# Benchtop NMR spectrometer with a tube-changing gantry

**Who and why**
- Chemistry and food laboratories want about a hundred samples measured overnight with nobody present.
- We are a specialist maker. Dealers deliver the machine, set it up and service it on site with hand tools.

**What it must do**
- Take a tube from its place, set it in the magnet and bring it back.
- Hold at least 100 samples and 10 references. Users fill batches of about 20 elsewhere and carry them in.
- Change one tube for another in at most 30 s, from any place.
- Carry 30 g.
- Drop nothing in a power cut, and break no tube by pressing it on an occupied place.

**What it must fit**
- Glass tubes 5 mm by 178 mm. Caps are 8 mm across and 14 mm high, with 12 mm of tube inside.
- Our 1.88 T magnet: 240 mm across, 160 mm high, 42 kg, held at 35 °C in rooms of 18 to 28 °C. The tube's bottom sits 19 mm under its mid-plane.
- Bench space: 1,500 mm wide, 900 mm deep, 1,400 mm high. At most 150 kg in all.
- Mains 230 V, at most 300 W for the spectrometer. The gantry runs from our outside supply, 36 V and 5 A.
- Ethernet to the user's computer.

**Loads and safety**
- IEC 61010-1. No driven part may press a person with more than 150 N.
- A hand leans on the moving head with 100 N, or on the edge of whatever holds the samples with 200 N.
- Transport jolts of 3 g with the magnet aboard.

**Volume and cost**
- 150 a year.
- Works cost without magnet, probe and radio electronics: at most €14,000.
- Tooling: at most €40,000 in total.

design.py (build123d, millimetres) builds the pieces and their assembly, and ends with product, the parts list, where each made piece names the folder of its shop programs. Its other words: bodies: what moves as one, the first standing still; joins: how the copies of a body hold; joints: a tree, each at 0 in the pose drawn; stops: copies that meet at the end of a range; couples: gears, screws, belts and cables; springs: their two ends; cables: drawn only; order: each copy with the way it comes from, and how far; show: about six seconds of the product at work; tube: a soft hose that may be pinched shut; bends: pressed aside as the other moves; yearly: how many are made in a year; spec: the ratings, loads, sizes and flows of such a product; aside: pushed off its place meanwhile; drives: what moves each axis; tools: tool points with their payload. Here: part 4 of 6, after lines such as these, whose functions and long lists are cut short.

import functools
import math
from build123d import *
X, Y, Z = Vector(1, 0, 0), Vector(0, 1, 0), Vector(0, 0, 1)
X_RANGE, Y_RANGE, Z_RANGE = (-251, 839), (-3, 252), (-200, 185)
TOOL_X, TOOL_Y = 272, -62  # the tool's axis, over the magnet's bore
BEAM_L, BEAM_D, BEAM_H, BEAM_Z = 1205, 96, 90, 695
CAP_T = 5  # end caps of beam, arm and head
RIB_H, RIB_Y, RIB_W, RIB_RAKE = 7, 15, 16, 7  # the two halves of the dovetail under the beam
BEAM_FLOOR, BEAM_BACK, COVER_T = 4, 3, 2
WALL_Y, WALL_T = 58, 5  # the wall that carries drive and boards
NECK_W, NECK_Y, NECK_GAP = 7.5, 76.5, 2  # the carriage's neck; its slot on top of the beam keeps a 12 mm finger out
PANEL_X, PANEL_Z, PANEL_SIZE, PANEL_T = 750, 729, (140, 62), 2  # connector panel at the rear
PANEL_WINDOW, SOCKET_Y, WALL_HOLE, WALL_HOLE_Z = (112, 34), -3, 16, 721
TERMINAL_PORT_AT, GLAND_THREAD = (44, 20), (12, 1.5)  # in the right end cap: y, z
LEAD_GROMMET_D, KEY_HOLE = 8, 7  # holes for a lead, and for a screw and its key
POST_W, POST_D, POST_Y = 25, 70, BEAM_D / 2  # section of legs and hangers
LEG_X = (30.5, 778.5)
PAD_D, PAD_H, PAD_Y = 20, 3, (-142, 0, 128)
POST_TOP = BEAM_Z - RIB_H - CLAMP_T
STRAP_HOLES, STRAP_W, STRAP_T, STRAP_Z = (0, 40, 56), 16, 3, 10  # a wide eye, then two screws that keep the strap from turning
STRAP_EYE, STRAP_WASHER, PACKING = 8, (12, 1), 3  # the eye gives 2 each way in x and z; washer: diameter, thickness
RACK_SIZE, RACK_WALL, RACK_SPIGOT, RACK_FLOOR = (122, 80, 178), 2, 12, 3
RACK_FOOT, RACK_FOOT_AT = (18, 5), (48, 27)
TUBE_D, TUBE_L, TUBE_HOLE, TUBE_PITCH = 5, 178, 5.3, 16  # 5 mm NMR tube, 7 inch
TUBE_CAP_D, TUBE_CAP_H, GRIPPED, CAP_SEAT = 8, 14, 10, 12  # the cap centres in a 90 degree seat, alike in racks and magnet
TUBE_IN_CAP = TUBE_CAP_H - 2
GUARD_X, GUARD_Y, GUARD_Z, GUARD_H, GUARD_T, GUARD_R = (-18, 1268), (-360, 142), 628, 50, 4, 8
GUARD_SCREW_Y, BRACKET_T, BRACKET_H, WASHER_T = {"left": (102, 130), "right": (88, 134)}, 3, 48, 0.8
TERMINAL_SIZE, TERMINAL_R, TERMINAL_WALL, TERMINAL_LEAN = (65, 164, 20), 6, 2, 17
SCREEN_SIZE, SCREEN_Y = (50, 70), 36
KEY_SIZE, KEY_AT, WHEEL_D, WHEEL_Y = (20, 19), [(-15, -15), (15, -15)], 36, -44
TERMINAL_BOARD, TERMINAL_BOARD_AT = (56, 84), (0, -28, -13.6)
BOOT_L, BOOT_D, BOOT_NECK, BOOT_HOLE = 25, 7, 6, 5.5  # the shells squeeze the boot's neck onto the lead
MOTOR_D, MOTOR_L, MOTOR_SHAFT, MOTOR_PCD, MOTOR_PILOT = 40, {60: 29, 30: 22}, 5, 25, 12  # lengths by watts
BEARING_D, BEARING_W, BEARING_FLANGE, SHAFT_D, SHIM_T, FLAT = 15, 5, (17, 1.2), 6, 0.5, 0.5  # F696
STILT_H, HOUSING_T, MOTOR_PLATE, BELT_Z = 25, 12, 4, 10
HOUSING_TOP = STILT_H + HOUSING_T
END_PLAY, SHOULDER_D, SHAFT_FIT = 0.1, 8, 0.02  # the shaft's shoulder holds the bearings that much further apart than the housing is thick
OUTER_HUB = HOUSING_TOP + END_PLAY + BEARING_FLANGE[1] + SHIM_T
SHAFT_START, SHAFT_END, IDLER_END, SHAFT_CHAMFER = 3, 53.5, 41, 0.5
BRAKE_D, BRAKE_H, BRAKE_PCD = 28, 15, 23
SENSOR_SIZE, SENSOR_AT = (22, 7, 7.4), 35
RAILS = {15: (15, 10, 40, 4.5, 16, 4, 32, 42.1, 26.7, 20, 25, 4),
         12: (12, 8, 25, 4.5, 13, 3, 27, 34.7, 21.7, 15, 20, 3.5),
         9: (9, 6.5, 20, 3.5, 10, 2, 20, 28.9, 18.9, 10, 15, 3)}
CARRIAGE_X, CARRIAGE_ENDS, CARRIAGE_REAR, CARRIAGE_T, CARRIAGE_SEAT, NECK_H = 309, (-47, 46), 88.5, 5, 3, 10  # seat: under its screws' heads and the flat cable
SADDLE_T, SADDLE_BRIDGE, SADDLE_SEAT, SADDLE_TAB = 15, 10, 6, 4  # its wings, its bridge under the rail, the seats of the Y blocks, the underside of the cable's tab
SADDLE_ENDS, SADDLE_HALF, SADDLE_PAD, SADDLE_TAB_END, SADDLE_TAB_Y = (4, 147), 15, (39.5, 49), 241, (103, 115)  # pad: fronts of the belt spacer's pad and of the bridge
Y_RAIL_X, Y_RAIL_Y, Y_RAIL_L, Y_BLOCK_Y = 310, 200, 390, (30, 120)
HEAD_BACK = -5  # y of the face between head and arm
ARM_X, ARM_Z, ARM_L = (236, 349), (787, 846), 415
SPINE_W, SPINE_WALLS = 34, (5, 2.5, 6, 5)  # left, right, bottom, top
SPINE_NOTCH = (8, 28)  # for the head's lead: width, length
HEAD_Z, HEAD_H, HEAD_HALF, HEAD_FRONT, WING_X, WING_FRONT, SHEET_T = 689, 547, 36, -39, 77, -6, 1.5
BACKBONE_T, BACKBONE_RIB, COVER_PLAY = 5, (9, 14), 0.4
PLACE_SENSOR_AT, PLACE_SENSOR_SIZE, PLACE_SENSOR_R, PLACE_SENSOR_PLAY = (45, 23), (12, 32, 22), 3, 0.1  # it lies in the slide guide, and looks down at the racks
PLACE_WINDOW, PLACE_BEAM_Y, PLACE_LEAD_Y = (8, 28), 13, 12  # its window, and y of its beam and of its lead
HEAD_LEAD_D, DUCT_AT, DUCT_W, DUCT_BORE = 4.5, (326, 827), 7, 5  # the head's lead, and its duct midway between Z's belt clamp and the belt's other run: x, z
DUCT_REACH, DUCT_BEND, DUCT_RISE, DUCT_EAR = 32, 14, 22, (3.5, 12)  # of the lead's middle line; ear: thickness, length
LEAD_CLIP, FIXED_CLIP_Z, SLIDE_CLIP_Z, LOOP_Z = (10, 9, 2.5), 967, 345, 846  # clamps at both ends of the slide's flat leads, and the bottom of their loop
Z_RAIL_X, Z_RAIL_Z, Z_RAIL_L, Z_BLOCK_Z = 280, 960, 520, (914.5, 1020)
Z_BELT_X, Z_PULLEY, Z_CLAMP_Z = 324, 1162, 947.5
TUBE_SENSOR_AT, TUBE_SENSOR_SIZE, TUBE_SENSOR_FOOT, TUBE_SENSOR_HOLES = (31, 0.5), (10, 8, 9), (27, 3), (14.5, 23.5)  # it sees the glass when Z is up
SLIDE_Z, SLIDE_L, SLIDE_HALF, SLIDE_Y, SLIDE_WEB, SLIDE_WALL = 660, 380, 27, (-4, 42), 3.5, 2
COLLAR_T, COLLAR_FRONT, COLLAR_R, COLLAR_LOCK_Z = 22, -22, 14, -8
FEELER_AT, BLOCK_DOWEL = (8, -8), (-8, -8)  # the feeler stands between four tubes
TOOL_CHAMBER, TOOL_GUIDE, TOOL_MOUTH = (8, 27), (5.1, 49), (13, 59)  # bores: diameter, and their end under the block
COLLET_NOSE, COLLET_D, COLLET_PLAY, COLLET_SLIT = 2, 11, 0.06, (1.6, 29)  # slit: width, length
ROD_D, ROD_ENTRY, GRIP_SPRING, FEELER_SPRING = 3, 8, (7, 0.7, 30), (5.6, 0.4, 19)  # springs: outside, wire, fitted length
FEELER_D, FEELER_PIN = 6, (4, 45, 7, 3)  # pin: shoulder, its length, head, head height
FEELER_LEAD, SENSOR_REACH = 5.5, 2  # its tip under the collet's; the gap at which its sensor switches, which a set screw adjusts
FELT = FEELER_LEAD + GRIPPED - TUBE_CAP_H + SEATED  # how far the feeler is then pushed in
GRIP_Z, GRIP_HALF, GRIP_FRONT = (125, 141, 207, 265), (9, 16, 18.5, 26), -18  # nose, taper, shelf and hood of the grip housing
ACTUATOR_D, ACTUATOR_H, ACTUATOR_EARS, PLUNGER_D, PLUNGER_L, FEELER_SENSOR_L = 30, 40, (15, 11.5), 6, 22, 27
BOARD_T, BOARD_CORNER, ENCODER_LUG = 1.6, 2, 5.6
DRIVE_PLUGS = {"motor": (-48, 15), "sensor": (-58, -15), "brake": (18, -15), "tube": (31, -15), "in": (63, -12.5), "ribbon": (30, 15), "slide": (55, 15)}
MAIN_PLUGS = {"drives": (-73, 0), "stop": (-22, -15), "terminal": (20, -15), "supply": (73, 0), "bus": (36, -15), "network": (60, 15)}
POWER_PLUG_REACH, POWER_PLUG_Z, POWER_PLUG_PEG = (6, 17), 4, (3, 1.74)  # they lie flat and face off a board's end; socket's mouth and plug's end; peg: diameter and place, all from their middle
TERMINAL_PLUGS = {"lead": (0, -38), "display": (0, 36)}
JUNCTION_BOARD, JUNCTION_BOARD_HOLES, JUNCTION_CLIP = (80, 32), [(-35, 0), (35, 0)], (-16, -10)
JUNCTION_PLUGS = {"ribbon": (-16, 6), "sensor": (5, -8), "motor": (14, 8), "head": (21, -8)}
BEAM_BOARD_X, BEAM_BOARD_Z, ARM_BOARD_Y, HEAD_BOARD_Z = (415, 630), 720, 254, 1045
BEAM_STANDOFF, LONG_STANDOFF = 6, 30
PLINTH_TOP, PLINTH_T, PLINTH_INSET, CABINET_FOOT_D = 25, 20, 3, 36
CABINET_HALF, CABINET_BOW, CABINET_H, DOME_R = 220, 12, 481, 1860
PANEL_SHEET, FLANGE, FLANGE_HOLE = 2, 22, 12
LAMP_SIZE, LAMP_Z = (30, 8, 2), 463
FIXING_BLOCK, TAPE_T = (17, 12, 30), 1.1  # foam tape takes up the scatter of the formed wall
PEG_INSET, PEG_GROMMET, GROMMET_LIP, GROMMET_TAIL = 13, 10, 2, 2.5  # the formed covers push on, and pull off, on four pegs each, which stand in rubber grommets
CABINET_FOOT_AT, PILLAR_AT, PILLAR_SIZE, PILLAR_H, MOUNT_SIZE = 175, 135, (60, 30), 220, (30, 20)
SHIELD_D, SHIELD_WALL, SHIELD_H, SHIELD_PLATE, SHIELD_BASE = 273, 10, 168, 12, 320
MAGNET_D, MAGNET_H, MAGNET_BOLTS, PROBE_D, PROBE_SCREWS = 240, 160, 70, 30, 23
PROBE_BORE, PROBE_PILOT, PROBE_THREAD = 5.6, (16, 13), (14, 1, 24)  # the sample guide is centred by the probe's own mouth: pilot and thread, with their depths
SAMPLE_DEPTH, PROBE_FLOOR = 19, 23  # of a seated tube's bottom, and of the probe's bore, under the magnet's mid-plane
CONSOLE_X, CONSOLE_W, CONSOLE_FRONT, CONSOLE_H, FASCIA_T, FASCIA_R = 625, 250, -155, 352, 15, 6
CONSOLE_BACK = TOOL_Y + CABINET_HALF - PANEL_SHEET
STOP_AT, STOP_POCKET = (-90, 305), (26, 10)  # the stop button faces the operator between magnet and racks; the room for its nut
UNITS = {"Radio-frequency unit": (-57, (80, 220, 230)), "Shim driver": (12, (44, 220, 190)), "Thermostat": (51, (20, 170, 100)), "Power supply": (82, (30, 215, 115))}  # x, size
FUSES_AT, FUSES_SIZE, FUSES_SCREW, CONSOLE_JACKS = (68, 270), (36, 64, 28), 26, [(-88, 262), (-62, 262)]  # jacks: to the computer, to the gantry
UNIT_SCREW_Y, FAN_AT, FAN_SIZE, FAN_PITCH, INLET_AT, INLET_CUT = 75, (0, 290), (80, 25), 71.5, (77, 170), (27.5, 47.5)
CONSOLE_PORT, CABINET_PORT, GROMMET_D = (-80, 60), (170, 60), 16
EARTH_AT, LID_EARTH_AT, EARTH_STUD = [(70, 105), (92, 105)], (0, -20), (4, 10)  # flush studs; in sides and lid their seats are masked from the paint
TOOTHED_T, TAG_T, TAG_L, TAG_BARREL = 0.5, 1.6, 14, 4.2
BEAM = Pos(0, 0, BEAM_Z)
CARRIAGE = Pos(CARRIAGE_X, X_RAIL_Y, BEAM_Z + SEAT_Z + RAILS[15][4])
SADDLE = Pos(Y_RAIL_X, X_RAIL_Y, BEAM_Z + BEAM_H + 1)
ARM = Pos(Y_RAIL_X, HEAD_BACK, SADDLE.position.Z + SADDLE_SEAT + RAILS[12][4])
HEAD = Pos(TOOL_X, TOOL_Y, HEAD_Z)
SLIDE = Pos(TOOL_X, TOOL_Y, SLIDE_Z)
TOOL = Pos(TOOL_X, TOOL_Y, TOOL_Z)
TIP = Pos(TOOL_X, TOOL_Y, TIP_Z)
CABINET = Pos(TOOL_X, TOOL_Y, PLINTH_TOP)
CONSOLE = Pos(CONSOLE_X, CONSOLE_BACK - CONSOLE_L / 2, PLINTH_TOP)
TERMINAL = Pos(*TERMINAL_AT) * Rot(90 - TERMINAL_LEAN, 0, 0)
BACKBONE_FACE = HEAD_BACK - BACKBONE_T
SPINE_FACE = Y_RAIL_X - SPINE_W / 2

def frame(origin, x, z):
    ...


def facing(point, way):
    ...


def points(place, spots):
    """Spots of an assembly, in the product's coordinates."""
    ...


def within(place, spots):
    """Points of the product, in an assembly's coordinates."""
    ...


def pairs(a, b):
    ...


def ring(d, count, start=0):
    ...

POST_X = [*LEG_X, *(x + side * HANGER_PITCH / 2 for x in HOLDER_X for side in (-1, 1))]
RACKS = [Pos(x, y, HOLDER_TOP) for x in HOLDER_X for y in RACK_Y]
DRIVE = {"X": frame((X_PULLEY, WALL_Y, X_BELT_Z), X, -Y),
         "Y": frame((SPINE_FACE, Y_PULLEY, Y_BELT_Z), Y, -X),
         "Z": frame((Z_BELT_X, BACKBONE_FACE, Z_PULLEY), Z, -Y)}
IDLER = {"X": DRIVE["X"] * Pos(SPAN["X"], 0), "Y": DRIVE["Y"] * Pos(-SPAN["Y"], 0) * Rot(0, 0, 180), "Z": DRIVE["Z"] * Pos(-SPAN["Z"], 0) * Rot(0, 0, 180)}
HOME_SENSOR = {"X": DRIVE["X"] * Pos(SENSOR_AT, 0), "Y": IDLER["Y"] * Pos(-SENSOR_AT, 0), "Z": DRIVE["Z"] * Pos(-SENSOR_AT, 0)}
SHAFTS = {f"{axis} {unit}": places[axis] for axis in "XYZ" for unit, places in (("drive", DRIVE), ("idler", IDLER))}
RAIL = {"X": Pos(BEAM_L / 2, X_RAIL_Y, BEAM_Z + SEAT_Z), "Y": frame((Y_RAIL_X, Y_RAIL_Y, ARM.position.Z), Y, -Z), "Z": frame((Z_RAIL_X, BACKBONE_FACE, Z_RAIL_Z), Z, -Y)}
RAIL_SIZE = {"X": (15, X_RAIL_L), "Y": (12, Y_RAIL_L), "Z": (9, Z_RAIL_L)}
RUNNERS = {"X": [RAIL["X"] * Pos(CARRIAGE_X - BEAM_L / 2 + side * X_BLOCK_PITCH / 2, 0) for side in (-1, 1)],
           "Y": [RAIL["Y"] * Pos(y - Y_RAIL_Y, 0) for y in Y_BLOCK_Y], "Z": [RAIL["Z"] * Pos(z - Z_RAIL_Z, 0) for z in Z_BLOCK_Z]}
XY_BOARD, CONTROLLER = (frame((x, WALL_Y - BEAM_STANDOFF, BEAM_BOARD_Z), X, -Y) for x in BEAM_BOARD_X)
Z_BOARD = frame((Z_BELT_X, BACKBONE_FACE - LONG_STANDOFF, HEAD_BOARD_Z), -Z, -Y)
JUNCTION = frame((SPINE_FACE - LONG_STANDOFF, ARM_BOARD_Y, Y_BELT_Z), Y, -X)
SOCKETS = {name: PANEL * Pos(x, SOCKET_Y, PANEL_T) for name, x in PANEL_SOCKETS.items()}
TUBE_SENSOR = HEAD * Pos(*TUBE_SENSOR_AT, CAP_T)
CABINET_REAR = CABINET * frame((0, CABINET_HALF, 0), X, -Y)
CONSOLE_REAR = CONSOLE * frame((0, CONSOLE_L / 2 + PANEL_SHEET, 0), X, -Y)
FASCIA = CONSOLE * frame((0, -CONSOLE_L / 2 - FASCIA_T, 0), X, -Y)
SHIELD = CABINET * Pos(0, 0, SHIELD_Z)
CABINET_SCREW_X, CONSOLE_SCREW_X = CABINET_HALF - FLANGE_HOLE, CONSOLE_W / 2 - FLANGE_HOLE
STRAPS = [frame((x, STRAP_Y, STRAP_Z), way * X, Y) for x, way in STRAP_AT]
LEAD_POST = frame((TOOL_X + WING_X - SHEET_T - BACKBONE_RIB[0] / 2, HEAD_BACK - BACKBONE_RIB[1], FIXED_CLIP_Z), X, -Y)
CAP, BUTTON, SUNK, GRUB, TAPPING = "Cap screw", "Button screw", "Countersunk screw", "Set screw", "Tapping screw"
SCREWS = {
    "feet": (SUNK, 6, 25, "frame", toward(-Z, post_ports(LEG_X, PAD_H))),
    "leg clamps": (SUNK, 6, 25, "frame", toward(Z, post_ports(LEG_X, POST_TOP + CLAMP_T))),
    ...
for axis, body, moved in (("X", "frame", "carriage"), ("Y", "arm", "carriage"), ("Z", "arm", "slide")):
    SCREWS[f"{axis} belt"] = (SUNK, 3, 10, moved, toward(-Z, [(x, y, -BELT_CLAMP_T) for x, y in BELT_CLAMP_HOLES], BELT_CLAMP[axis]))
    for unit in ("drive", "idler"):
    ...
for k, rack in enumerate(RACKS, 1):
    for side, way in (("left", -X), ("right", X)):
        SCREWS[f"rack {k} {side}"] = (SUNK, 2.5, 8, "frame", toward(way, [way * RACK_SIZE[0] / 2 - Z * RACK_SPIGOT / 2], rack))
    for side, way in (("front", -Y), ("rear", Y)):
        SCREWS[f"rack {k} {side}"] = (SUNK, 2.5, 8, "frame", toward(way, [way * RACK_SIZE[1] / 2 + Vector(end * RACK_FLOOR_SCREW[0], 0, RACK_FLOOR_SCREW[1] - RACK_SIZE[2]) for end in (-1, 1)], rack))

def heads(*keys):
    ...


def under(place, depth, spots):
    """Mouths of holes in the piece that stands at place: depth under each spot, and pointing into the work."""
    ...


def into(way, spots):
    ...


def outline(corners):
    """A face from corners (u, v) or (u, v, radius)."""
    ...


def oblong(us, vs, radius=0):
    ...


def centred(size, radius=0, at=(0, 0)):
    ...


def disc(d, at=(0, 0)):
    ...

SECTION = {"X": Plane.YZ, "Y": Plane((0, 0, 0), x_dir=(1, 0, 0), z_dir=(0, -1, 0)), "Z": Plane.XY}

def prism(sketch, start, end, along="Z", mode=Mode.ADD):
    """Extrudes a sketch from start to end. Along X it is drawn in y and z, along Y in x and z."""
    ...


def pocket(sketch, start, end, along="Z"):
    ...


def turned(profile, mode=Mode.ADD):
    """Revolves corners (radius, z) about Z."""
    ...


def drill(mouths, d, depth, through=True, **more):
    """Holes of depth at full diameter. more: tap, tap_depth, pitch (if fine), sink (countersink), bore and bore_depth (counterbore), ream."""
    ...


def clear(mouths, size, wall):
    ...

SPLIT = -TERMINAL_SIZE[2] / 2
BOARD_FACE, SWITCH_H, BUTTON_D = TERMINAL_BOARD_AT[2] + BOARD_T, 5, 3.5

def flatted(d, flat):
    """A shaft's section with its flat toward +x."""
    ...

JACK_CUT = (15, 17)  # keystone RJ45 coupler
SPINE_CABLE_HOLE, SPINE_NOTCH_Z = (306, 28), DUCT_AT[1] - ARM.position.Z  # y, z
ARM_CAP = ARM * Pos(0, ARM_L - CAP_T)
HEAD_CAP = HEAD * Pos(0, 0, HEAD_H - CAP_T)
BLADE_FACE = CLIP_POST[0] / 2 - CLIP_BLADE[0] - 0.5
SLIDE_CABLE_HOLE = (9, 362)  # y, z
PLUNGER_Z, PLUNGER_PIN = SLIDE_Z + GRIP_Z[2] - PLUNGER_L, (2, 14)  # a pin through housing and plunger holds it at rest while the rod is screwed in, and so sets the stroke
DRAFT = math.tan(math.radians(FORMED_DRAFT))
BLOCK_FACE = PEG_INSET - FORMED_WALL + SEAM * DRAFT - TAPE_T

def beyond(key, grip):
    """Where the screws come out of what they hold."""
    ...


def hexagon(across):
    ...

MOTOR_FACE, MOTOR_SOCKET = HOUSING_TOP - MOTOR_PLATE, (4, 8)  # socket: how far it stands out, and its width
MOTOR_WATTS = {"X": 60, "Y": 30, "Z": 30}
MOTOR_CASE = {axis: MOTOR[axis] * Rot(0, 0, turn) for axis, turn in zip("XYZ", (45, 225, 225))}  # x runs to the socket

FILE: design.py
def make_motor(watts):
    back, (reach, width) = MOTOR_FACE - MOTOR_L[watts], MOTOR_SOCKET
    with BuildPart() as motor:
        turned([(0, back), (MOTOR_D / 2, back, 1), (MOTOR_D / 2, MOTOR_FACE, 0.5), (MOTOR_PILOT / 2, MOTOR_FACE), (MOTOR_PILOT / 2, MOTOR_FACE + 2), (0, MOTOR_FACE + 2)])
        prism(oblong((0, MOTOR_D / 2 + reach), (-width / 2, width / 2), 1), back + 1, back + 1 + width)
        pocket(disc(MOTOR_SHAFT + 0.06), MOTOR_FACE - 15, MOTOR_FACE + 2)
        for spot in ring(MOTOR_PCD, 4, 45):
            pocket(disc(3, spot), MOTOR_FACE - 5, MOTOR_FACE)
    return motor.part


def make_motor_shaft():
    with BuildPart() as pin:
        prism(disc(MOTOR_SHAFT), MOTOR_FACE - 14.9, OUTER_HUB)
        prism(flatted(MOTOR_SHAFT, FLAT), OUTER_HUB, SHAFT_END)
    return pin.part


def make_brake():
    top = HOUSING_TOP + BRAKE_H
    with BuildPart() as brake:
        turned([(9, HOUSING_TOP), (BRAKE_D / 2, HOUSING_TOP), (BRAKE_D / 2, top, 0.5), (5.05, top), (5.05, OUTER_HUB), (9, OUTER_HUB)])
        drill(into(-Z, [(x, y, top) for x, y in ring(BRAKE_PCD, 2, 135)]), 2.7, BRAKE_H, bore=4.7, bore_depth=3.5)
    return brake.part


def make_brake_hub():
    with BuildPart() as hub:
        prism(disc(10) - flatted(SHAFT_D + 0.04, FLAT), OUTER_HUB, HOUSING_TOP + BRAKE_H)
    return hub.part


def make_home_sensor():
    with BuildPart() as sensor:
        prism(centred(SENSOR_SIZE, 1) - disc(3.2), 0, SENSOR_SIZE[2])
    return sensor.part


def make_tube_sensor():
    (length, width, height), (foot, t) = TUBE_SENSOR_SIZE, TUBE_SENSOR_FOOT
    with BuildPart() as sensor:
        prism(oblong((0, foot), (-width / 2, width / 2), 1) - [disc(3.2, (x, 0)) for x in TUBE_SENSOR_HOLES], 0, t)
        prism(oblong((0, length), (-width / 2, width / 2), 1), t, height)
    return sensor.part


def block(size, radius=1):
    with BuildPart() as case:
        prism(centred(size, radius), 0, size[2])
    return case.part


RIBBON_T, RIBBON_CLIP = 0.5, (10, 20, 2.5)  # the flat cable: 26 cores at 0.635, 16.5 wide


def make_ribbon_clip(size):
    with BuildPart() as clip:
        prism(centred(size, 1), 0, size[2])
        pocket(oblong((1 - size[1] / 2, size[1] / 2 - 1), (0.8, 1.7)), -size[0], size[0], "X")
    return clip.part


def make_grommet(hole, panel):
    r, bore = hole / 2, hole / 2 - 1.5 - (hole > 10) / 2
    with BuildPart() as grommet:
        turned([(bore, GROMMET_LIP), (r + 2, GROMMET_LIP, 0.8), (r + 2, 0), (r, 0), (r, -panel), (r + 0.6, -panel), (r - 0.5, -panel - GROMMET_TAIL), (bore, -panel - GROMMET_TAIL)])
    return grommet.part


def make_bush():
    r = LEAD_GROMMET_D / 2
    with BuildPart() as bush:
        turned([(r - 1, 0.8, 0.3), (r + 1, 0.8), (r + 1, 0), (r, 0), (r, -BACKBONE_T), (r - 1, -BACKBONE_T, 0.3)])
    return bush.part


def make_tape():
    _, height, length = FIXING_BLOCK
    with BuildPart() as tape:
        prism(outline([(BLOCK_FACE + t - z * DRAFT, z) for t, z in ((0, GROMMET_LIP), (TAPE_T, GROMMET_LIP), (TAPE_T, height), (0, height))]), -length / 2, length / 2, "Y")
    return tape.part


def make_socket(ways, female):
    with BuildPart() as socket:
        turned([(0, -9.5), (8, -9.5), (8, -4.5), (9.5, -4.5), (9.5, -PANEL_T), (8, -PANEL_T), (8, 9.5), (6.6, 9.5), (6.6, -1), (0, -1)])
        if female:
            prism(disc(11), -1, 8)
        for spot in ring(7.6, ways, 180 / ways):
            prism(disc(2, spot), -14, 0 if female else 7.5)
            if female:
                pocket(disc(2, spot), 0, 8)
    return socket.part


def make_gland():
    r = GLAND_THREAD[0] / 2
    with BuildPart() as gland:
        turned([(0, -8), (r, -8), (r, 5.5), (8.4, 5.5), (8.4, 16), (r, 22), (0, 22)])
        prism(hexagon(15), 0, 3.5)
        pocket(disc(6.6), -8, 22)
    return gland.part


def make_panel_nut():
    with BuildPart() as nut:
        prism(hexagon(18) - disc(16), 0, 2)
    return nut.part


def snap_in(cut, flange, depth, panel):
    """A flanged body with a barb on each side, for a cut-out in a panel whose outer face is z = 0."""
    prism(centred(flange, 1), 0, flange[2])
    prism(centred((cut[0] - 0.3, cut[1] - 0.3), 1.2), -depth, 0)
    for side in (-1, 1):
        prism(outline([(side * (cut[0] / 2 - 0.5), -panel - 0.05), (side * (cut[0] / 2 + 0.6), -panel - 0.05), (side * (cut[0] / 2 - 0.5), -panel - 6)]), -4, 4, "Y")

def make_network_jack():
    with BuildPart() as jack:
        snap_in(JACK_CUT, (18, 20, 1.5), 16, PANEL_T)
        pocket(centred((11.9, 8.3)), -12, 1.5)  # IEC 60603-7 (RJ45)
    return jack.part


C14_Y, C14_FLOOR, C14_PINS, CORD_D, C13_L, PLUG_D, PLUG_L = -13.5, -13.5, [(-7, -2), (7, -2), (0, 2)], 7.2, 58, 39.5, 62


def c14_outline(half, high):
    return outline([(-half, -high), (half, -high), (half, high - 5), (half - 5, high), (5 - half, high), (-half, high - 5)])


def make_inlet():
    with BuildPart() as inlet:
        snap_in(INLET_CUT, (31, 51.5, 3), 24, PANEL_SHEET)
        pocket(Pos(0, C14_Y) * c14_outline(12.3, 8.3), C14_FLOOR, 3)
        for x, y in C14_PINS:
            prism(centred((2, 4), at=(x, C14_Y + y)), C14_FLOOR, 1)
        prism(centred((19, 13), 1, (0, 14)), 3, 6)
    return inlet.part


def make_mains_connector():
    with BuildPart() as connector:
        prism(c14_outline(11.8, 7.8), C14_FLOOR, 4)
        prism(centred((25, 18), 3), 4, 36)
        turned([(0, 36), (6.5, 36), (CORD_D / 2 + 1, C13_L), (0, C13_L)])
        for spot in C14_PINS:
            pocket(centred((2, 4), at=spot), C14_FLOOR, 2)
    return connector.part


def make_mains_plug():
    with BuildPart() as mains:
        turned([(0, 0), (18.4, 0), (18.4, 17.5), (PLUG_D / 2, 17.5), (PLUG_D / 2, 21.5), (9, 38), (6.5, 38), (CORD_D / 2 + 1, PLUG_L), (0, PLUG_L)])
        for x in (-9.5, 9.5):
            prism(disc(4.8, (x, 0)), -19, 0)
    return mains.part


def make_stop_button():
    with BuildPart() as button:
        turned([(0, -28), (7.5, -28), (7.5, -11), (8, -11), (8, 0), (10, 0), (10, 5, 1), (6.5, 5), (6.5, 12), (12, 12, 1), (12, 22, 5), (0, 22)])
    return button.part


def make_solenoid():
    with BuildPart() as case:
        prism(disc(ACTUATOR_D), 0, ACTUATOR_H)
        ear = Vector(*ACTUATOR_EARS)
        prism(Rot(0, 0, math.degrees(math.atan2(ear.Y, ear.X))) * centred((2 * ear.length + 7, 7), 3.4), 0, 1.5)
        pocket(disc(PLUNGER_D + 0.1), 0, ACTUATOR_H - 6)
        for side in (-1, 1):
            pocket(disc(3.2, (side * ear.X, side * ear.Y)), 0, 1.5)
    return case.part


def make_plunger():
    with BuildPart() as plunger:
        prism(disc(PLUNGER_D), 0, PLUNGER_L + ACTUATOR_H - 8)
        pocket(disc(ROD_D), 0, ROD_ENTRY + 2)
        pocket(disc(PLUNGER_PIN[0], (0, PLUNGER_PIN[1])), -PLUNGER_D, PLUNGER_D, "Y")
    return plunger.part


def make_feeler_pin():
    d, length, head, head_h = FEELER_PIN
    with BuildPart() as pin:
        turned([(0, -length - 7), (1.5, -length - 7), (1.5, -length), (d / 2 - 0.02, -length), (d / 2 - 0.02, 0), (head / 2, 0), (head / 2, head_h, 0.3), (0, head_h)])
        pocket(hexagon(2), head_h - 1.8, head_h)
    return pin.part


def make_feeler_sensor():
    with BuildPart() as sensor:
        prism(disc(FEELER_PIN[0]), 0, FEELER_SENSOR_L)
    return sensor.part


def make_sample_tube():
    with BuildPart() as tube:
        turned([(0, 0), (TUBE_D / 2, 0, 2), (TUBE_D / 2, TUBE_L), (2.1, TUBE_L), (2.1, 0.4, 1.6), (0, 0.4)])
    return tube.part


def make_tube_cap():
    with BuildPart() as cap:
        turned([(TUBE_D / 2, 0), (TUBE_CAP_D / 2, 0), (TUBE_CAP_D / 2, TUBE_CAP_H, 0.8), (0, TUBE_CAP_H), (0, TUBE_IN_CAP), (TUBE_D / 2, TUBE_IN_CAP)])
    return cap.part


KEY_STROKE, ENCODER_H = 0.25, 4.5


def make_switch():
    with BuildPart() as switch:
        prism(centred((6, 6), 0.3), 0, 3.5)
        pocket(disc(BUTTON_D + 0.1), 2 - KEY_STROKE, 3.5)
    return switch.part


def make_switch_button():
    with BuildPart() as button:
        prism(disc(BUTTON_D), 2, SWITCH_H)
    return button.part


def make_encoder():
    with BuildPart() as encoder:
        prism(centred((12, 13.2), 1), 0, ENCODER_H)
        pocket(disc(6.06), 1, ENCODER_H)
    return encoder.part


def make_encoder_shaft():
    with BuildPart() as pin:
        prism(disc(6), 1.05, -BOARD_FACE - 6)
        prism(flatted(6, 1.5), -BOARD_FACE - 6, 0.5 - BOARD_FACE)
    return pin.part


def make_boot():
    r, neck = BOOT_D / 2, BOOT_NECK / 2
    with BuildPart() as boot:
        turned([(1.9, -TERMINAL_WALL - 1.5), (r + 0.5, -TERMINAL_WALL - 1.5), (r + 0.5, -TERMINAL_WALL), (neck, -TERMINAL_WALL), (neck, 0), (r, 0), (r - 0.8, BOOT_L), (1.9, BOOT_L)])
    return boot.part


def make_lamp():
    with BuildPart() as lamp:
        prism(centred(LAMP_SIZE, 2), 0, LAMP_SIZE[2])
        prism(disc(4.9), -8, 0)
    return lamp.part


def make_cabinet_foot():
    with BuildPart() as foot:
        turned([(0, PLINTH_T - PLINTH_TOP), (CABINET_FOOT_D / 2, PLINTH_T - PLINTH_TOP, 1), (CABINET_FOOT_D / 2, 0, 1), (4, 0), (4, 15), (0, 15)])
    return foot.part


def make_mount():
    d, height = MOUNT_SIZE
    with BuildPart() as mount:
        turned([(0, -16), (4, -16), (4, 0), (d / 2, 0), (d / 2, height), (4, height), (4, height - 10), (0, height - 10)])
    return mount.part


def make_magnet():
    with BuildPart() as magnet:
        prism(disc(MAGNET_D) - disc(PROBE_D + 1), 0, MAGNET_H)
        for spot in pairs(MAGNET_BOLTS, MAGNET_BOLTS):
            pocket(disc(8, spot), 0, 16)
    return magnet.part


PROBE_FOOT = -SHIELD_PLATE - 34


def make_probe():
    (pilot, step), (size, _, depth) = PROBE_PILOT, PROBE_THREAD
    mouth = [(pilot / 2 + 0.5, 0), (pilot / 2, 0.5), (pilot / 2, step), (size / 2, step), (size / 2, depth), (4.5, depth), (PROBE_BORE / 2, depth + 6)]
    with BuildPart() as probe:
        turned([(0, PROBE_FOOT), (PROBE_D / 2 + 2, PROBE_FOOT), (PROBE_D / 2 + 2, -SHIELD_PLATE), (PROBE_D / 2, -SHIELD_PLATE), (PROBE_D / 2, MAGNET_H),
                *((r, MAGNET_H - down) for r, down in mouth), (PROBE_BORE / 2, MAGNET_H / 2 - PROBE_FLOOR), (0, MAGNET_H / 2 - PROBE_FLOOR)])
        prism(disc(2 * PROBE_SCREWS + 12), -SHIELD_PLATE - 4, -SHIELD_PLATE)
        clear(under(SHIELD, 0, heads("probe")), 4, 4)
    return probe.part


def make_unit(name):
    size = UNITS[name][1]
    with BuildPart() as unit:
        prism(centred(size, 2), 0, size[2])
        for side in (-1, 1):
            pocket(disc(4, (0, side * UNIT_SCREW_Y)), 0, 7)
    return unit.part


def make_fuse_block():
    with BuildPart() as fuses:
        prism(centred(FUSES_SIZE, 2), 0, FUSES_SIZE[2])
        for side in (-1, 1):
            pocket(disc(4, (0, side * FUSES_SCREW)), 0, 8)
    return fuses.part


def make_fan():
    side, depth = FAN_SIZE
    with BuildPart() as fan:
        prism(centred((side, side), 4) - disc(side - 3.6), 0, depth)
        prism(disc(35), 0, depth - 2)
        for k in range(4):
            prism(Rot(0, 0, 90 * k + 45) * oblong((0, side / 2), (-1.5, 1.5)), 0, 3)
        for k in range(7):
            extrude(Rot(0, 0, k * 360 / 7) * (SECTION["X"] * outline([(-7, 5), (-6, 5), (7, depth - 3), (6, depth - 3)])), amount=side / 2 - 3.5, dir=ring(2, 7)[k] + (0,))
        for spot in pairs(FAN_PITCH / 2, FAN_PITCH / 2):
            pocket(disc(4, spot), 0, 10)
    return fan.part


def make_earth_stud():
    d, length = EARTH_STUD
    with BuildPart() as stud:
        turned([(0, 0), (d / 2, 0), (d / 2, length - 0.48), (d / 2 - 0.48, length), (0, length)])
    return stud.part


def make_earth_tag():
    with BuildPart() as tag:
        prism(outline([(-4, -4, 3.9), (4, -4), (8, -1.2), (8, 1.2), (4, 4), (-4, 4, 3.9)]) - disc(4.3), 0, TAG_T)
        prism(disc(TAG_BARREL, (0, TAG_BARREL / 2)), 7, TAG_L, "X")
    return tag.part


# ======== Where the small pieces stand ========
FEET = [Pos(x, 0, PAD_H) for x in LEG_X]
PADS = [Pos(x, y) for x in LEG_X for y in PAD_Y]
STRAP_WASHERS = [*(strap * Pos(0, 0, STRAP_T) for strap in STRAPS), *(strap * Pos(0, 0, -k * STRAP_WASHER[1]) for k in range(PACKING, 0, -1) for strap in STRAPS[::2])]
CLAMPS = [Pos(x, POST_Y, POST_TOP) for x in POST_X]
JAWS = [clamp * Rot(0, 0, turn) * Pos(0, RIB_Y - POST_Y) for turn in (0, 180) for clamp in CLAMPS]
RACK_FEET = [rack * Pos(x, y, -RACK_SIZE[2]) for rack in RACKS for x, y in pairs(*RACK_FOOT_AT)]
GUARD_WASHERS = [head * Pos(0, 0, -WASHER_T) for head in heads("guard left", "guard right")]
GUARD_NUTS = [washer * Pos(0, 0, -GUARD_T - BRACKET_T) * Rot(180, 0, 0) for washer in GUARD_WASHERS]
BEARINGS = [place * side for place in SHAFTS.values() for side in (Pos(0, 0, STILT_H) * Rot(180, 0, 0), Pos(0, 0, HOUSING_TOP + END_PLAY))]
LONG_BELTS = {"X": DRIVE["X"], "Y": DRIVE["Y"] * Rot(0, 0, 180), "Z": DRIVE["Z"] * Rot(0, 0, 180)}
X_BUFFER, Y_BUFFER_Z = (CARRIAGE_REAR - 4.5, CARRIAGE.position.Z + 3.5), SADDLE.position.Z + 4
BUFFERS = [facing((CAP_T, *X_BUFFER), -X), facing((BEAM_L - CAP_T, *X_BUFFER), X),
           facing((Y_RAIL_X, HEAD_BACK, Y_BUFFER_Z), -Y), facing((Y_RAIL_X, ARM_CAP.position.Y, Y_BUFFER_Z), Y),
           facing((Z_RAIL_X - 8.5, BACKBONE_FACE - 5, HEAD_Z + CAP_T), -Z), HEAD_CAP * Pos(0, SLIDE_Y[1] - 2)]
X_RIBBON_Y, Y_RIBBON_X = 24, SADDLE_TAB_END + RIBBON_CLIP[1] / 2
X_CLIP = CARRIAGE_X + CARRIAGE_ENDS[0] + RIBBON_CLIP[0] / 2  # the moving end; the fixed one lies at the middle of its travel
RIBBON_CLIPS = [Pos(X_CLIP + sum(X_RANGE) / 2, X_RIBBON_Y, BEAM_Z + BEAM_FLOOR), frame((X_CLIP, X_RIBBON_Y, CARRIAGE.position.Z), X, -Z),
                frame((Y_RIBBON_X, sum(SADDLE_TAB_Y) / 2, SADDLE.position.Z + SADDLE_SEAT), Y, Z), JUNCTION * Pos(*JUNCTION_CLIP, BOARD_T) * Rot(0, 0, 90)]
LEAD_Y = TOOL_Y + SLIDE_CABLE_HOLE[0]
LEAD_CLIPS = [frame((LEAD_POST.position.X + BLADE_FACE, LEAD_Y, FIXED_CLIP_Z), Z, -X), frame((TOOL_X + SLIDE_HALF, LEAD_Y, SLIDE_Z + SLIDE_CLIP_Z), Z, X)]
PLACE_SENSOR = HEAD * Pos(*PLACE_SENSOR_AT, -PLACE_SENSOR_SIZE[2])
SOLENOID = SLIDE * Pos(0, 0, GRIP_Z[2])
GRIP_SEAT = TOOL * Pos(0, 0, -TOOL_CHAMBER[1])
FEELER, FEELER_GUIDE = TIP * Pos(*FEELER_AT, -FEELER_LEAD), TIP * Pos(0, 0, COLLET_NOSE + 0.5)
FEELER_SENSOR = SLIDE * Pos(*FEELER_AT, FEELER_PIN[3] + FELT + SENSOR_REACH - COLLAR_T)
TUBE_CAP = TIP * Pos(0, 0, GRIPPED - TUBE_CAP_H)
KEYS = [TERMINAL * Pos(*spot) for spot in KEY_AT]
SWITCHES = [key * Pos(0, 0, BOARD_FACE) for key in KEYS]
WHEEL, ENCODER = TERMINAL * Pos(0, WHEEL_Y), TERMINAL * Pos(0, WHEEL_Y, BOARD_FACE)
DISPLAY_SIZE = (SCREEN_SIZE[0] + 4, SCREEN_SIZE[1] + 4, 3)
DISPLAY = TERMINAL * Pos(0, SCREEN_Y, -TERMINAL_WALL - DISPLAY_SIZE[2])
BOOT = TERMINAL * facing((0, -TERMINAL_SIZE[1] / 2, SPLIT), -Y)
STOP_BUTTON, TERMINAL_PORT = FASCIA * Pos(*STOP_AT), BEAM * facing((BEAM_L, *TERMINAL_PORT_AT), X)
STOP_SOCKETS = [SOCKETS["stop"], CONSOLE_REAR * Pos(*STOP_AT) * Rot(180, 0, 0)]
JACKS = [SOCKETS["network"], *(CONSOLE_REAR * Pos(*spot) * Rot(0, 180, 0) for spot in CONSOLE_JACKS)]
PANEL_NUTS = [SOCKETS["supply"], SOCKETS["bus"], *STOP_SOCKETS, STOP_BUTTON * Pos(0, 0, STOP_POCKET[1] - FASCIA_T) * Rot(180, 0, 0)]
FUSES = CONSOLE_REAR * Pos(*FUSES_AT, PANEL_SHEET)
FOAM_SIDES = [SHIELD * Rot(0, 0, 90 * k) * frame((0, -SHIELD_BASE / 2, 0), X, -Y) for k in range(4)]
SPINE_PORT = ARM * facing((-SPINE_W / 2, *SPINE_CABLE_HOLE), -X)
BUSHES = [SLIDE * facing((SLIDE_HALF, *SLIDE_CABLE_HOLE), X), HEAD * Pos(PLACE_SENSOR_AT[0], PLACE_LEAD_Y, CAP_T)]
LAMP = CABINET * frame((0, -CABINET_HALF - CABINET_BOW, LAMP_Z), X, -Y)
GROMMETS = [rear * Pos(*spot) * Rot(180, 0, 0) for rear, spot in ((CABINET_REAR, CABINET_PORT), (CONSOLE_REAR, CONSOLE_PORT))]
INLET, FAN = CONSOLE_REAR * Pos(*INLET_AT) * Rot(0, 180, 0), CONSOLE_REAR * Pos(*FAN_AT, PANEL_SHEET)
MAINS_CONNECTOR, MAINS_PLUG = INLET * Pos(0, C14_Y), frame((CONSOLE_X - 70, CONSOLE_BACK + 100, PLUG_D / 2), Y, X)
EARTHS = [*(CONSOLE_REAR * Pos(*spot) * Rot(0, 0, 90) for spot in EARTH_AT),  # the inlet's own, the bonding leads', both sides', the lid's
          *(CONSOLE * frame(spot, Y, -Z) for spot in (*((side * CONSOLE_SCREW_X, 0, CONSOLE_H - PANEL_SHEET) for side in (-1, 1)), (*LID_EARTH_AT, CONSOLE_H)))]
TOOTHED_WASHERS = [*(stud * Pos(0, 0, PANEL_SHEET) for stud in EARTHS), *beyond("bond", TOOTHED_T)]
EARTH_TAGS = [stud * Pos(0, 0, PANEL_SHEET + TOOTHED_T) for stud in EARTHS]


def clinch_nuts(key, grip):
    """Behind the flange that the screws pass, grip under their heads."""
    return [place * Rot(180, 0, 0) for place in beyond(key, grip + PANEL_SHEET)]


NUT_GRIPS = {"cabinet sides": PLINTH_T, "cabinet rear": PANEL_SHEET, "console sides": PLINTH_T, "console rear": PANEL_SHEET, "console lid": PANEL_SHEET}
SIDE_NUTS = [nut for key, grip in NUT_GRIPS.items() for nut in clinch_nuts(key, grip)]
SIDE_PANELS = {"cabinet": ["Cabinet left-1", "Cabinet right-1"], "console": ["Console side-1", "Console side-2"]}


# ======== Names of copies, steps and cables ========
STANDARD = {CAP: "ISO4762 M", BUTTON: "ISO7380 M", SUNK: "ISO10642 M", GRUB: "ISO4026 M", TAPPING: "TAPPING "}
SCREW_PLACES, SCREW_COPIES = {}, {}


def screw_name(kind, d, length):
    return f"{kind} {'M' * (kind != TAPPING)}{d}x{length}"


def copies(name, *numbers):
    return [f"{name}-{k}" for k in numbers or [1]]


def run(name, first, count):
    return copies(name, *range(first, first + count))


def ones(*names):
    return [f"{name}-1" for name in names]


for key, (kind, d, length, _, places) in SCREWS.items():
    known = SCREW_PLACES.setdefault((kind, d, length), [])
    SCREW_COPIES[key] = run(screw_name(kind, d, length), len(known) + 1, len(places))
    known += places


def xyz(vector):
    return [round(value, 3) for value in Vector(vector)]


def way_of(place):
    return Plane(place).z_dir


def put(names, way=None, travel=30):
    """way: where it comes from, or a list of moves from its place outward."""
    step = {"put": [names] if isinstance(names, str) else names}
    if isinstance(way, list):
        return {**step, "path": [xyz(move) for move in way]}
    return step if way is None else {**step, "from": xyz(way), "travel": travel}


def group(name, steps, way, travel=30):
    return [{"group": name, "steps": steps}, put(f"@{name}", way, travel)]


def fasten(*keys):
    return [put(SCREW_COPIES[key], way_of(heads(key)[0]), SCREWS[key][2] + 6) for key in keys]


def guide(axis):
    return [f"{axis} rail-1", *copies(f"{axis} block", 1, 2)]


def rail_steps(axis, shift, riders=()):
    """The blocks, and what rides on them, are pushed aside for the screws that they cover."""
    key, out, reach = f"{axis.lower()} rail", way_of(RAIL[axis]), RAILS[RAIL_SIZE[axis][0]][7] / 2 + 6
    covered = [name for name, head in zip(SCREW_COPIES[key], heads(key)) if any(abs(within(runner, [head.position])[0].X) < reach for runner in RUNNERS[axis])]
    return [put([name for name in SCREW_COPIES[key] if name not in covered], out, 35),
            {**put(covered, out, 35), "aside": {name: xyz(Plane(RAIL[axis]).x_dir * shift) for name in (*guide(axis)[1:], *riders)}}]


HOUSING_OF = dict(zip(SHAFTS, ("X drive housing-1", "Idler housing-1", "Drive housing-1", "Idler housing-2", "Drive housing-2", "Idler housing-3")))
SHAFT_OF = dict(zip(SHAFTS, ("Pulley shaft-1", "Idler shaft-1", "Pulley shaft-2", "Idler shaft-2", "Pulley shaft-3", "Pulley shaft-4")))
KEEPER_OF = dict(zip(SHAFTS, ("Wheel pulley-1", "Retaining clip-1", "Wheel pulley-2", "Retaining clip-2", "Wheel pulley-3", "Brake hub-1")))
PULLEY_OF = {unit: f"{unit[0]} pulley-{k % 2 + 1}" for k, unit in enumerate(SHAFTS)}
NUMBER = {"X": 1, "Y": 2, "Z": 3}
OVER_THE_SILL = [-Y * 10, Z * 8, -Y * 60]  # the way out of the beam's open front


def at_shaft(name, unit, count=2):
    return run(name, list(SHAFTS).index(unit) * count + 1, count)


def shaft_steps(unit):
    """A housing with its bearings, shaft and pulley is built aside and set on three stilts. No press force passes through a bearing's balls."""
    axis, out, driven = unit[0], way_of(SHAFTS[unit]), unit.endswith("drive")
    outer, inner, shims = (at_shaft(name, unit) for name in ("Bearing outer ring", "Bearing inner ring", "Shim"))
    steps = [put(HOUSING_OF[unit]), *group(f"{unit} bearing", [put(SHAFT_OF[unit]), put([outer[0], inner[0]], -out)], -out, 35), put([outer[1], inner[1]], out, 25),
             put(shims[0], -out, 25), put(PULLEY_OF[unit], -out, 25), *fasten(f"{axis} pulley" if driven else f"{axis} idler pulley"), put(shims[1], out, 20)]
    if driven:
        steps += [put(ones(f"{axis} motor", f"{axis} motor shaft"), -out, 35), *fasten(f"{axis} motor")]
    elif axis == "Z":
        steps += [put(ones("Brake", "Brake hub"), out, 20), *fasten("brake")]
    else:
        steps += [put(KEEPER_OF[unit], -Plane(SHAFTS[unit]).x_dir, 12)]
    return [put(at_shaft("Stilt", unit, 3), out, 10), *group(unit, steps, OVER_THE_SILL if unit == "X drive" else out, 40), put(SCREW_COPIES[unit][0 if driven else 2:], out, 18)]


def tension_steps(axis):
    """The idler has hung on one loose screw. With the belt clamped, the jack draws it tight: X to 60 N, at which its lower run sounds 20 Hz, Y to 35 N, and Z's two to 20 N each.
    Then the idler's other two screws go in and all three are tightened, before any cover hides them."""
    return [*fasten(f"{axis} jack"), put(SCREW_COPIES[f"{axis} idler"][:2], way_of(IDLER[axis]), 18)]


def drive_steps(axis):
    out, k = way_of(DRIVE[axis]), NUMBER[axis]
    return [put(f"Home sensor-{k}", out, 10), *fasten(f"{axis} sensor"), *shaft_steps(f"{axis} drive"), *shaft_steps(f"{axis} idler"),
            put(f"Wheel pulley-{k}", out, 20), *fasten(f"{axis} wheel"), put(f"Motor pulley-{k}", out, 20), *fasten(f"{axis} pinion"), wound(f"Short belt-{k}")]


def earth_steps(*numbers):
    """A flush stud is pressed in from outside; washer, tag and nut go on inside."""
    inward = way_of(EARTHS[numbers[0] - 1])
    return [put(copies("Earth stud", *numbers), -inward, 12), *(put(copies(name, *numbers), inward, 12) for name in ("Toothed washer", "Earth tag", "Nut M4"))]


def wound(name):
    """A belt is laid round its pulleys; a long one is threaded as an open length."""
    return {"put": [name], "in_place": "wound"}


def side_nuts(case, side):
    """The clinch nuts of the cabinet's or the console's left (0) or right (1) panel, flange by flange."""
    return [put(run("Clinch nut M4", 4 * k + 2 * side + 1, 2), -way_of(heads(key)[0]), 5) for k, key in enumerate(NUT_GRIPS) if key.startswith(case)]


def cover_steps(side, first, inward):
    """A formed cover with its four blocks and their pegs."""
    return [put(f"Cabinet {side}-1"), *(put(run(piece, first, 4), inward, 20) for piece in ("Foam tape", "Fixing block", "Cover peg")), *fasten(f"{side} pegs")]


def peg_grommets(side):
    """Those in the front and the top flange of the cabinet's left (0) or right (1) panel."""
    return [put(run("Peg grommet", first + 2 * side, 2), way, 10) for first, way in ((1, -Y), (5, Z))]


def rack_steps(k):
    top = f"Sample rack top-{k}" if k < len(RACKS) else "Reference rack top-1"
    screws = fasten(*(f"rack {k} {side}" for side in ("left", "right", "front", "rear")))
    return group(f"rack {k}", [put(f"Rack body-{k}"), put(f"Rack floor-{k}", -Z, 15), put(top, Z, 15), *screws, put(run("Rack foot", 4 * k - 3, 4), -Z, 8)], Z, 200)


def cable(d, finish, *stretches, radius=None):
    """stretches: a body and the corners that it carries. A corner is rounded to three and a half diameters, or to its own fourth figure."""
    spots = [(body, Vector(*tuple(corner)[:3]), tuple(corner)[3:]) for body, *corners in stretches for corner in corners]
    ways = [(b[1] - a[1]).normalized() for a, b in zip(spots, spots[1:])]
    through = [(*spots[0][:2], ways[0])]
    for (body, spot, own), before, after in zip(spots[1:], ways, ways[1:]):
        cut = (own[0] if own else radius or 3.5 * d) * math.tan(math.radians(before.get_angle(after)) / 2)
        through += [(body, spot - before * cut, before), (body, spot + after * cut, after)] if cut > 0.01 else [(body, spot, after)]
    through.append((*spots[-1][:2], ways[-1]))
    return {"d": d, "finish": finish, "through": [[body, xyz(spot), xyz(way)] for body, spot, way in through]}


def plug(place, spot, rise):
    """The corners of a lead that rises from a board's plug."""
    return points(place, [(*spot, BOARD_T), (*spot, BOARD_T + rise)])


def power_plug(place, spot, run_out):
    """The corners of a lead that leaves a flat plug, off the board's end."""
    (x, y), (mouth, end) = spot, POWER_PLUG_REACH
    return points(place, [(x + math.copysign(out, x), y, BOARD_T + POWER_PLUG_Z) for out in (mouth, end + run_out)])


def motor_socket(axis):
    reach, width = MOTOR_SOCKET
    return points(MOTOR_CASE[axis], [(MOTOR_D / 2 + reach, 0, MOTOR_FACE - MOTOR_L[MOTOR_WATTS[axis]] + 1 + width / 2)])[0]


def beam_cables():
    """All lie between the boards and the flat cable's way."""
    lane, behind = WALL_Y - BEAM_STANDOFF - BOARD_T - 15, WALL_Y + WALL_T
    main, drive = ({name: plug(place, spot, 15) for name, spot in plugs.items()} for place, plugs in ((CONTROLLER, MAIN_PLUGS), (XY_BOARD, DRIVE_PLUGS)))
    pins = {name: points(place, [(0, 0, -16 if name == "network" else -14)])[0] for name, place in SOCKETS.items()}
    wall = lambda dx, dz, front, back: [(PANEL_X + dx, y, WALL_HOLE_Z + dz) for y in (front, behind + back)]
    to_socket = lambda name, dx, dz, rise, back, short: [*plug(CONTROLLER, MAIN_PLUGS[name], rise), *wall(dx, dz, lane + 15 - rise, back), pins[name] - Y * short, pins[name]]
    supply = power_plug(CONTROLLER, MAIN_PLUGS["supply"], 0)[0]
    motor, sensor = motor_socket("X"), points(HOME_SENSOR["X"], [(SENSOR_SIZE[0] / 2, 0, 2)])[0]
    port, boot = TERMINAL_PORT.position, points(BOOT, [(0, 0, z) for z in (BOOT_L + 14, -10)])
    return [
        cable(3, "red plastic", ("frame", supply, *wall(-3.5, 0, supply.Y, 9), pins["supply"] - Y * 9.5, pins["supply"]), radius=9),
        cable(2.5, "grey plastic", ("frame", *to_socket("bus", 0, -4.5, 12, 5.5, 5.5))),
        cable(2.5, "blue plastic", ("frame", *to_socket("network", 0, 4.5, 12, 5, 5))),
        cable(2, "yellow plastic", ("frame", *to_socket("stop", 4.5, 0, 15, 7.5, 9))),
        cable(4, "light grey plastic", ("frame", *main["terminal"], (main["terminal"][1].X + 25, lane, BEAM_Z + 7), (800, lane, BEAM_Z + 7), (860, port.Y, port.Z), (boot[0].X + 24, port.Y, port.Z),
                                        (boot[0].X + 24, -10, port.Z - 15), boot[0] + Vector(15, 17, -3), boot[0], boot[1]), radius=12),
        cable(3.5, "black plastic", ("frame", *power_plug(CONTROLLER, MAIN_PLUGS["drives"], 12), *power_plug(XY_BOARD, DRIVE_PLUGS["in"], 12)[::-1])),
        cable(3.5, "black plastic", ("frame", motor, motor + X * 30, (motor.X + 90, lane, motor.Z), (drive["motor"][1].X - 35, lane, motor.Z), *drive["motor"][::-1])),
        cable(2, "grey plastic", ("frame", sensor, sensor + X * 30, (sensor.X + 60, sensor.Y, BEAM_BOARD_Z - 15), (sensor.X + 120, lane, drive["sensor"][1].Z), *drive["sensor"][::-1])),
        cable(RIBBON_T, "orange plastic", ("frame", *points(TERMINAL, [(0, TERMINAL_BOARD_AT[1] + TERMINAL_PLUGS["display"][1] + dy, z) for dy, z in ((0, BOARD_FACE), (0, -8), (7, -8), (7, -5))]))),
    ]


def ribbon():
    """One flat cable rolls in the beam, crosses the carriage folded double, and rolls again in the arm; a clip holds each end of each rolling run."""
    floor, tab, saddle, arm = (points(clip, [(0, 0, RIBBON_CLIP[2] / 2)])[0] for clip in RIBBON_CLIPS)
    start, end = plug(XY_BOARD, DRIVE_PLUGS["ribbon"], WALL_Y - BEAM_STANDOFF - BOARD_T - X_RIBBON_Y), plug(JUNCTION, JUNCTION_PLUGS["ribbon"], 6)
    high, edge = arm.Z + RIBBON_CLIP[0] / 2 + 3.5, CARRIAGE_X + CARRIAGE_ENDS[0]
    rx, ry = (tab.Z - floor.Z) / 2 - 0.5, (high - saddle.Z) / 2 - 0.5
    bend_x = (floor.X + tab.X + (X_RANGE[1] - X_RANGE[0]) / 2 + RIBBON_CLIP[0]) / 2 + rx  # at each end of the travel the bend just reaches a clip
    bend_y, lane, over, beneath = IDLER["Y"].position.Y + 40, edge + 3.5, CARRIAGE.position.Z + CARRIAGE_SEAT + 1, SADDLE.position.Z + SADDLE_TAB / 2
    return cable(RIBBON_T, "light grey plastic",
                 ("frame", *start, (start[1].X, floor.Y, floor.Z), (bend_x, floor.Y, floor.Z, rx)),
                 ("carriage", (bend_x, tab.Y, tab.Z, rx), (edge - 2, tab.Y, tab.Z), (edge - 2, tab.Y, over), (lane, tab.Y, over), (lane, NECK_Y, over), (lane, NECK_Y, beneath),
                  (lane, saddle.Y + 12, beneath), (saddle.X, saddle.Y + 12, saddle.Z), (saddle.X, bend_y, saddle.Z, ry)),
                 ("arm", (saddle.X, bend_y, high, ry), (saddle.X, arm.Y, high), (arm.X, arm.Y, high), arm - Z * 7, end[1] + Z * 5, *end[::-1]))

def arm_cables():
    arm, high = {name: plug(JUNCTION, spot, 14) for name, spot in JUNCTION_PLUGS.items()}, ARM_Z[1] - COVER_T - 3.5  # leads pass over the board's upper edge
    sensor, motor = points(HOME_SENSOR["Y"], [(-SENSOR_SIZE[0] / 2, 0, 2.2)])[0], motor_socket("Y")
    hole, (duct_x, duct_z), inside = points(ARM, [(0, *SPINE_CABLE_HOLE)])[0], DUCT_AT, Y_RAIL_X + SPINE_W / 2 - SPINE_WALLS[1] - HEAD_LEAD_D
    place, out = points(HEAD, [(PLACE_SENSOR_AT[0], PLACE_LEAD_Y, 0)])[0], BACKBONE_FACE - DUCT_REACH
    head = {name: plug(Z_BOARD, spot, 18) for name, spot in DRIVE_PLUGS.items()}
    lane, z_motor, z_sensor, brake = head["motor"][1].Y, motor_socket("Z"), points(HOME_SENSOR["Z"], [(-8, 0, SENSOR_SIZE[2])])[0], points(IDLER["Z"], [(-BRAKE_D / 2, 0, HOUSING_TOP + BRAKE_H - 2.4)])[0]
    tube, corner = points(TUBE_SENSOR, [(TUBE_SENSOR_SIZE[0], -2, TUBE_SENSOR_SIZE[2] - 1.5)])[0], TOOL_X + WING_X - 6
    down_to = lambda name, x: [(x, arm[name][1].Y, high), (arm[name][1].X, arm[name][1].Y, high), *arm[name][::-1]]
    return [
        cable(2, "grey plastic", ("arm", sensor, (sensor.X, ARM_BOARD_Y - 80, sensor.Z), (sensor.X, ARM_BOARD_Y - 40, high), *down_to("sensor", sensor.X)), radius=6),
        cable(3, "black plastic", ("arm", motor, (motor.X, motor.Y - (high - motor.Z), high), *down_to("motor", motor.X)), radius=9),
        cable(HEAD_LEAD_D, "black plastic", ("arm", *arm["head"], (arm["head"][1].X, hole.Y, hole.Z), (SPINE_FACE + SPINE_WALLS[0] + 2, hole.Y, hole.Z), (inside, hole.Y, duct_z - 1), (inside, HEAD_BACK + SPINE_NOTCH[1], duct_z),
                                             (duct_x, HEAD_BACK + 4, duct_z), (duct_x, out, duct_z, DUCT_BEND), (duct_x, out, duct_z + 2 * DUCT_RISE), *power_plug(Z_BOARD, DRIVE_PLUGS["in"], 12)[::-1]), radius=13.4),
        cable(3, "black plastic", ("arm", z_motor, (z_motor.X, z_motor.Y, Z_PULLEY - 36), (head["motor"][1].X, lane, Z_PULLEY - 36), *head["motor"][::-1])),
        cable(2, "grey plastic", ("arm", z_sensor, (z_sensor.X, lane, z_sensor.Z), *head["sensor"][::-1])),
        cable(2, "red plastic", ("arm", brake, (brake.X, lane, HEAD_BOARD_Z - 50), *head["brake"][::-1])),
        cable(2, "grey plastic", ("arm", tube, (corner, tube.Y, tube.Z), (corner, tube.Y, HEAD_BOARD_Z - 80), (head["tube"][1].X, tube.Y, head["tube"][1].Z), head["tube"][0])),
        cable(2, "black plastic", ("arm", place, place + Z * 11, place + Vector(15, 0, 11), (corner + 2.5, tube.Y, place.Z + 11), (corner + 2.5, tube.Y, HEAD_BOARD_Z - 79),
                                   (head["tube"][1].X, tube.Y, head["tube"][1].Z + 4), head["tube"][0] + Z * 4), radius=6),
    ]


def slide_cables():
    """Flat leads lie side by side from one keyed plug on the head's board to the slide: two for the solenoid, one for the feeler's sensor.
    They roll only between their two clamps, in a loop of 21 radius; plug and bush lie beyond these."""
    hole, (fixed, moving) = points(SLIDE, [(0, *SLIDE_CABLE_HOLE)])[0], (points(clip, [(0, 0, LEAD_CLIP[2] / 2)])[0].X for clip in LEAD_CLIPS)
    r, inside, low, leads = (fixed - moving) / 2 - 0.5, TOOL_X + SLIDE_HALF - 7, LOOP_Z, []
    sensor, top = points(FEELER_SENSOR, [(0, 0, FEELER_SENSOR_L)])[0], points(SOLENOID, [(8, 0, ACTUATOR_H)])[0]
    ends = (*([(inside, hole.Y + dy, top.Z + 30), top + Vector(0, dy, 12), top + Y * dy] for dy in (2, 0)),
            [(inside - 2, hole.Y - 2, top.Z + 30), (inside - 3, sensor.Y, top.Z), (inside - 3, sensor.Y, SOLENOID.position.Z - 5), (sensor.X, sensor.Y, SOLENOID.position.Z - 25), sensor])
    for dy, end in zip((2, 0, -2), ends):
        y = hole.Y + dy
        start = plug(Z_BOARD, (DRIVE_PLUGS["slide"][0] + 2 * dy, DRIVE_PLUGS["slide"][1]), BACKBONE_FACE - LONG_STANDOFF - BOARD_T - y)
        leads.append(cable(RIBBON_T, "light grey plastic", ("arm", *start, (fixed, y, start[1].Z), (fixed, y, FIXED_CLIP_Z - LEAD_CLIP[0] / 2), (fixed, y, low, r)),
                           ("slide", (moving, y, low, r), (moving, y, SLIDE_Z + SLIDE_CLIP_Z - LEAD_CLIP[0] / 2), (moving, y, hole.Z - 10), (moving + 1, y, hole.Z - 6), (moving + 1, y, hole.Z, 3), (inside, y, hole.Z), *end)))
    return leads


def mains_cables():
    """The cord, live and neutral, and the earth: the inlet's to a stud of its own, then from stud to stud, with slack to lift the lid."""
    inlet, supply = points(INLET, [(0, 0, -24)])[0], points(CONSOLE, [(UNITS["Power supply"][0], 0, UNITS["Power supply"][1][2])])[0]
    first, second, left, right, lid = (points(tag, [(TAG_L, 0, TAG_BARREL / 2)])[0] for tag in EARTH_TAGS)
    connector, mains, half = points(MAINS_CONNECTOR, [(0, 0, C13_L)])[0], points(MAINS_PLUG, [(0, 0, PLUG_L)])[0], X * 1.2  # two wires share a tag
    earth = lambda *corners: cable(2.4, "green plastic", ("frame", *corners))
    hang = lambda a, b: earth(a, a + Y * 22, ((a.X + b.X) / 2, a.Y + 22, a.Z - 60), (b.X, a.Y + 22, b.Z), b)
    return [
        cable(CORD_D, "black plastic", ("frame", connector, (connector.X, mains.Y, connector.Z), (connector.X, mains.Y, mains.Z), mains)),
        *(cable(2.4, colour, ("frame", inlet + Vector(dx, 0, 16), inlet + Vector(dx, -25, 16), (inlet.X + dx, inlet.Y - 25, supply.Z))) for colour, dx in (("brown plastic", -8), ("blue plastic", 0))),
        earth(inlet - Z * 12, inlet - Vector(0, 10, 12), (first.X, inlet.Y - 10, first.Z + 17), first + Z * 17, first),
        earth(second - half, second - half + Z * 20, (inlet.X + 13, inlet.Y - 25, second.Z + 20), (inlet.X + 13, inlet.Y - 25, supply.Z)),
        earth(second + half, (second.X + half.X, second.Y, right.Z - 15), (second.X + half.X, right.Y + 70, right.Z - 15), right + half + Y * 40, right + half),
        hang(right - half, lid + half), hang(left, lid - half),
    ]


def unit_top(name, y):
    x, size = UNITS[name]
    return points(CONSOLE, [(x, y, size[2])])[0]


def console_cables():
    """24 V from the supply through the fuses to each load; data from the two jacks to the radio-frequency unit, and on to shim driver and thermostat."""
    def fused(d, name, y, across, up):
        top, fuse = unit_top(name, y), points(FUSES, [(across, up, FUSES_SIZE[2])])[0]
        beside = [(fuse.X, top.Y, fuse.Z), (top.X, top.Y, fuse.Z)] if abs(top.X - fuse.X) > 8 * d else [(fuse.X, top.Y, fuse.Z)]
        return cable(d, "red plastic", ("frame", fuse, *beside, top))

    def control(name, y):
        start, end = unit_top("Radio-frequency unit", y) + X * 20, unit_top(name, y)
        return cable(2.5, "blue plastic", ("frame", start, start + Z * 20, (end.X, end.Y, start.Z + 20), end))

    fan, fuse, radio = points(FAN, [(FAN_PITCH / 2, -28, FAN_SIZE[1])])[0], points(FUSES, [(0, -18, FUSES_SIZE[2])])[0], unit_top("Radio-frequency unit", 95)
    jacks = [points(jack, [(0, 0, -16)])[0] for jack in JACKS[1:]]
    return [
        fused(4, "Power supply", 0, 14, 25), fused(4, "Radio-frequency unit", 72, -12, 17), fused(4, "Shim driver", 52, -12, 3), fused(4, "Thermostat", 62, -12, -11),
        *(cable(1.5, colour, ("frame", *(Vector(spot) + Z * dz for spot in (fuse, fuse - Y * 14, (fuse.X - 20, fuse.Y - 14, fuse.Z), (fan.X, fuse.Y - 14, fan.Z), fan))))
          for colour, dz in (("red plastic", -1), ("black plastic", 1))),
        *(cable(2.5, "blue plastic", ("frame", jack, (jack.X, radio.Y, jack.Z), (jack.X, radio.Y, radio.Z))) for jack in jacks),
        control("Shim driver", -28), control("Thermostat", -58),
        cable(3, "yellow plastic", ("frame", *points(STOP_BUTTON, [(0, 0, -28)]), *points(STOP_SOCKETS[1], [(0, 0, -14)]))),
    ]
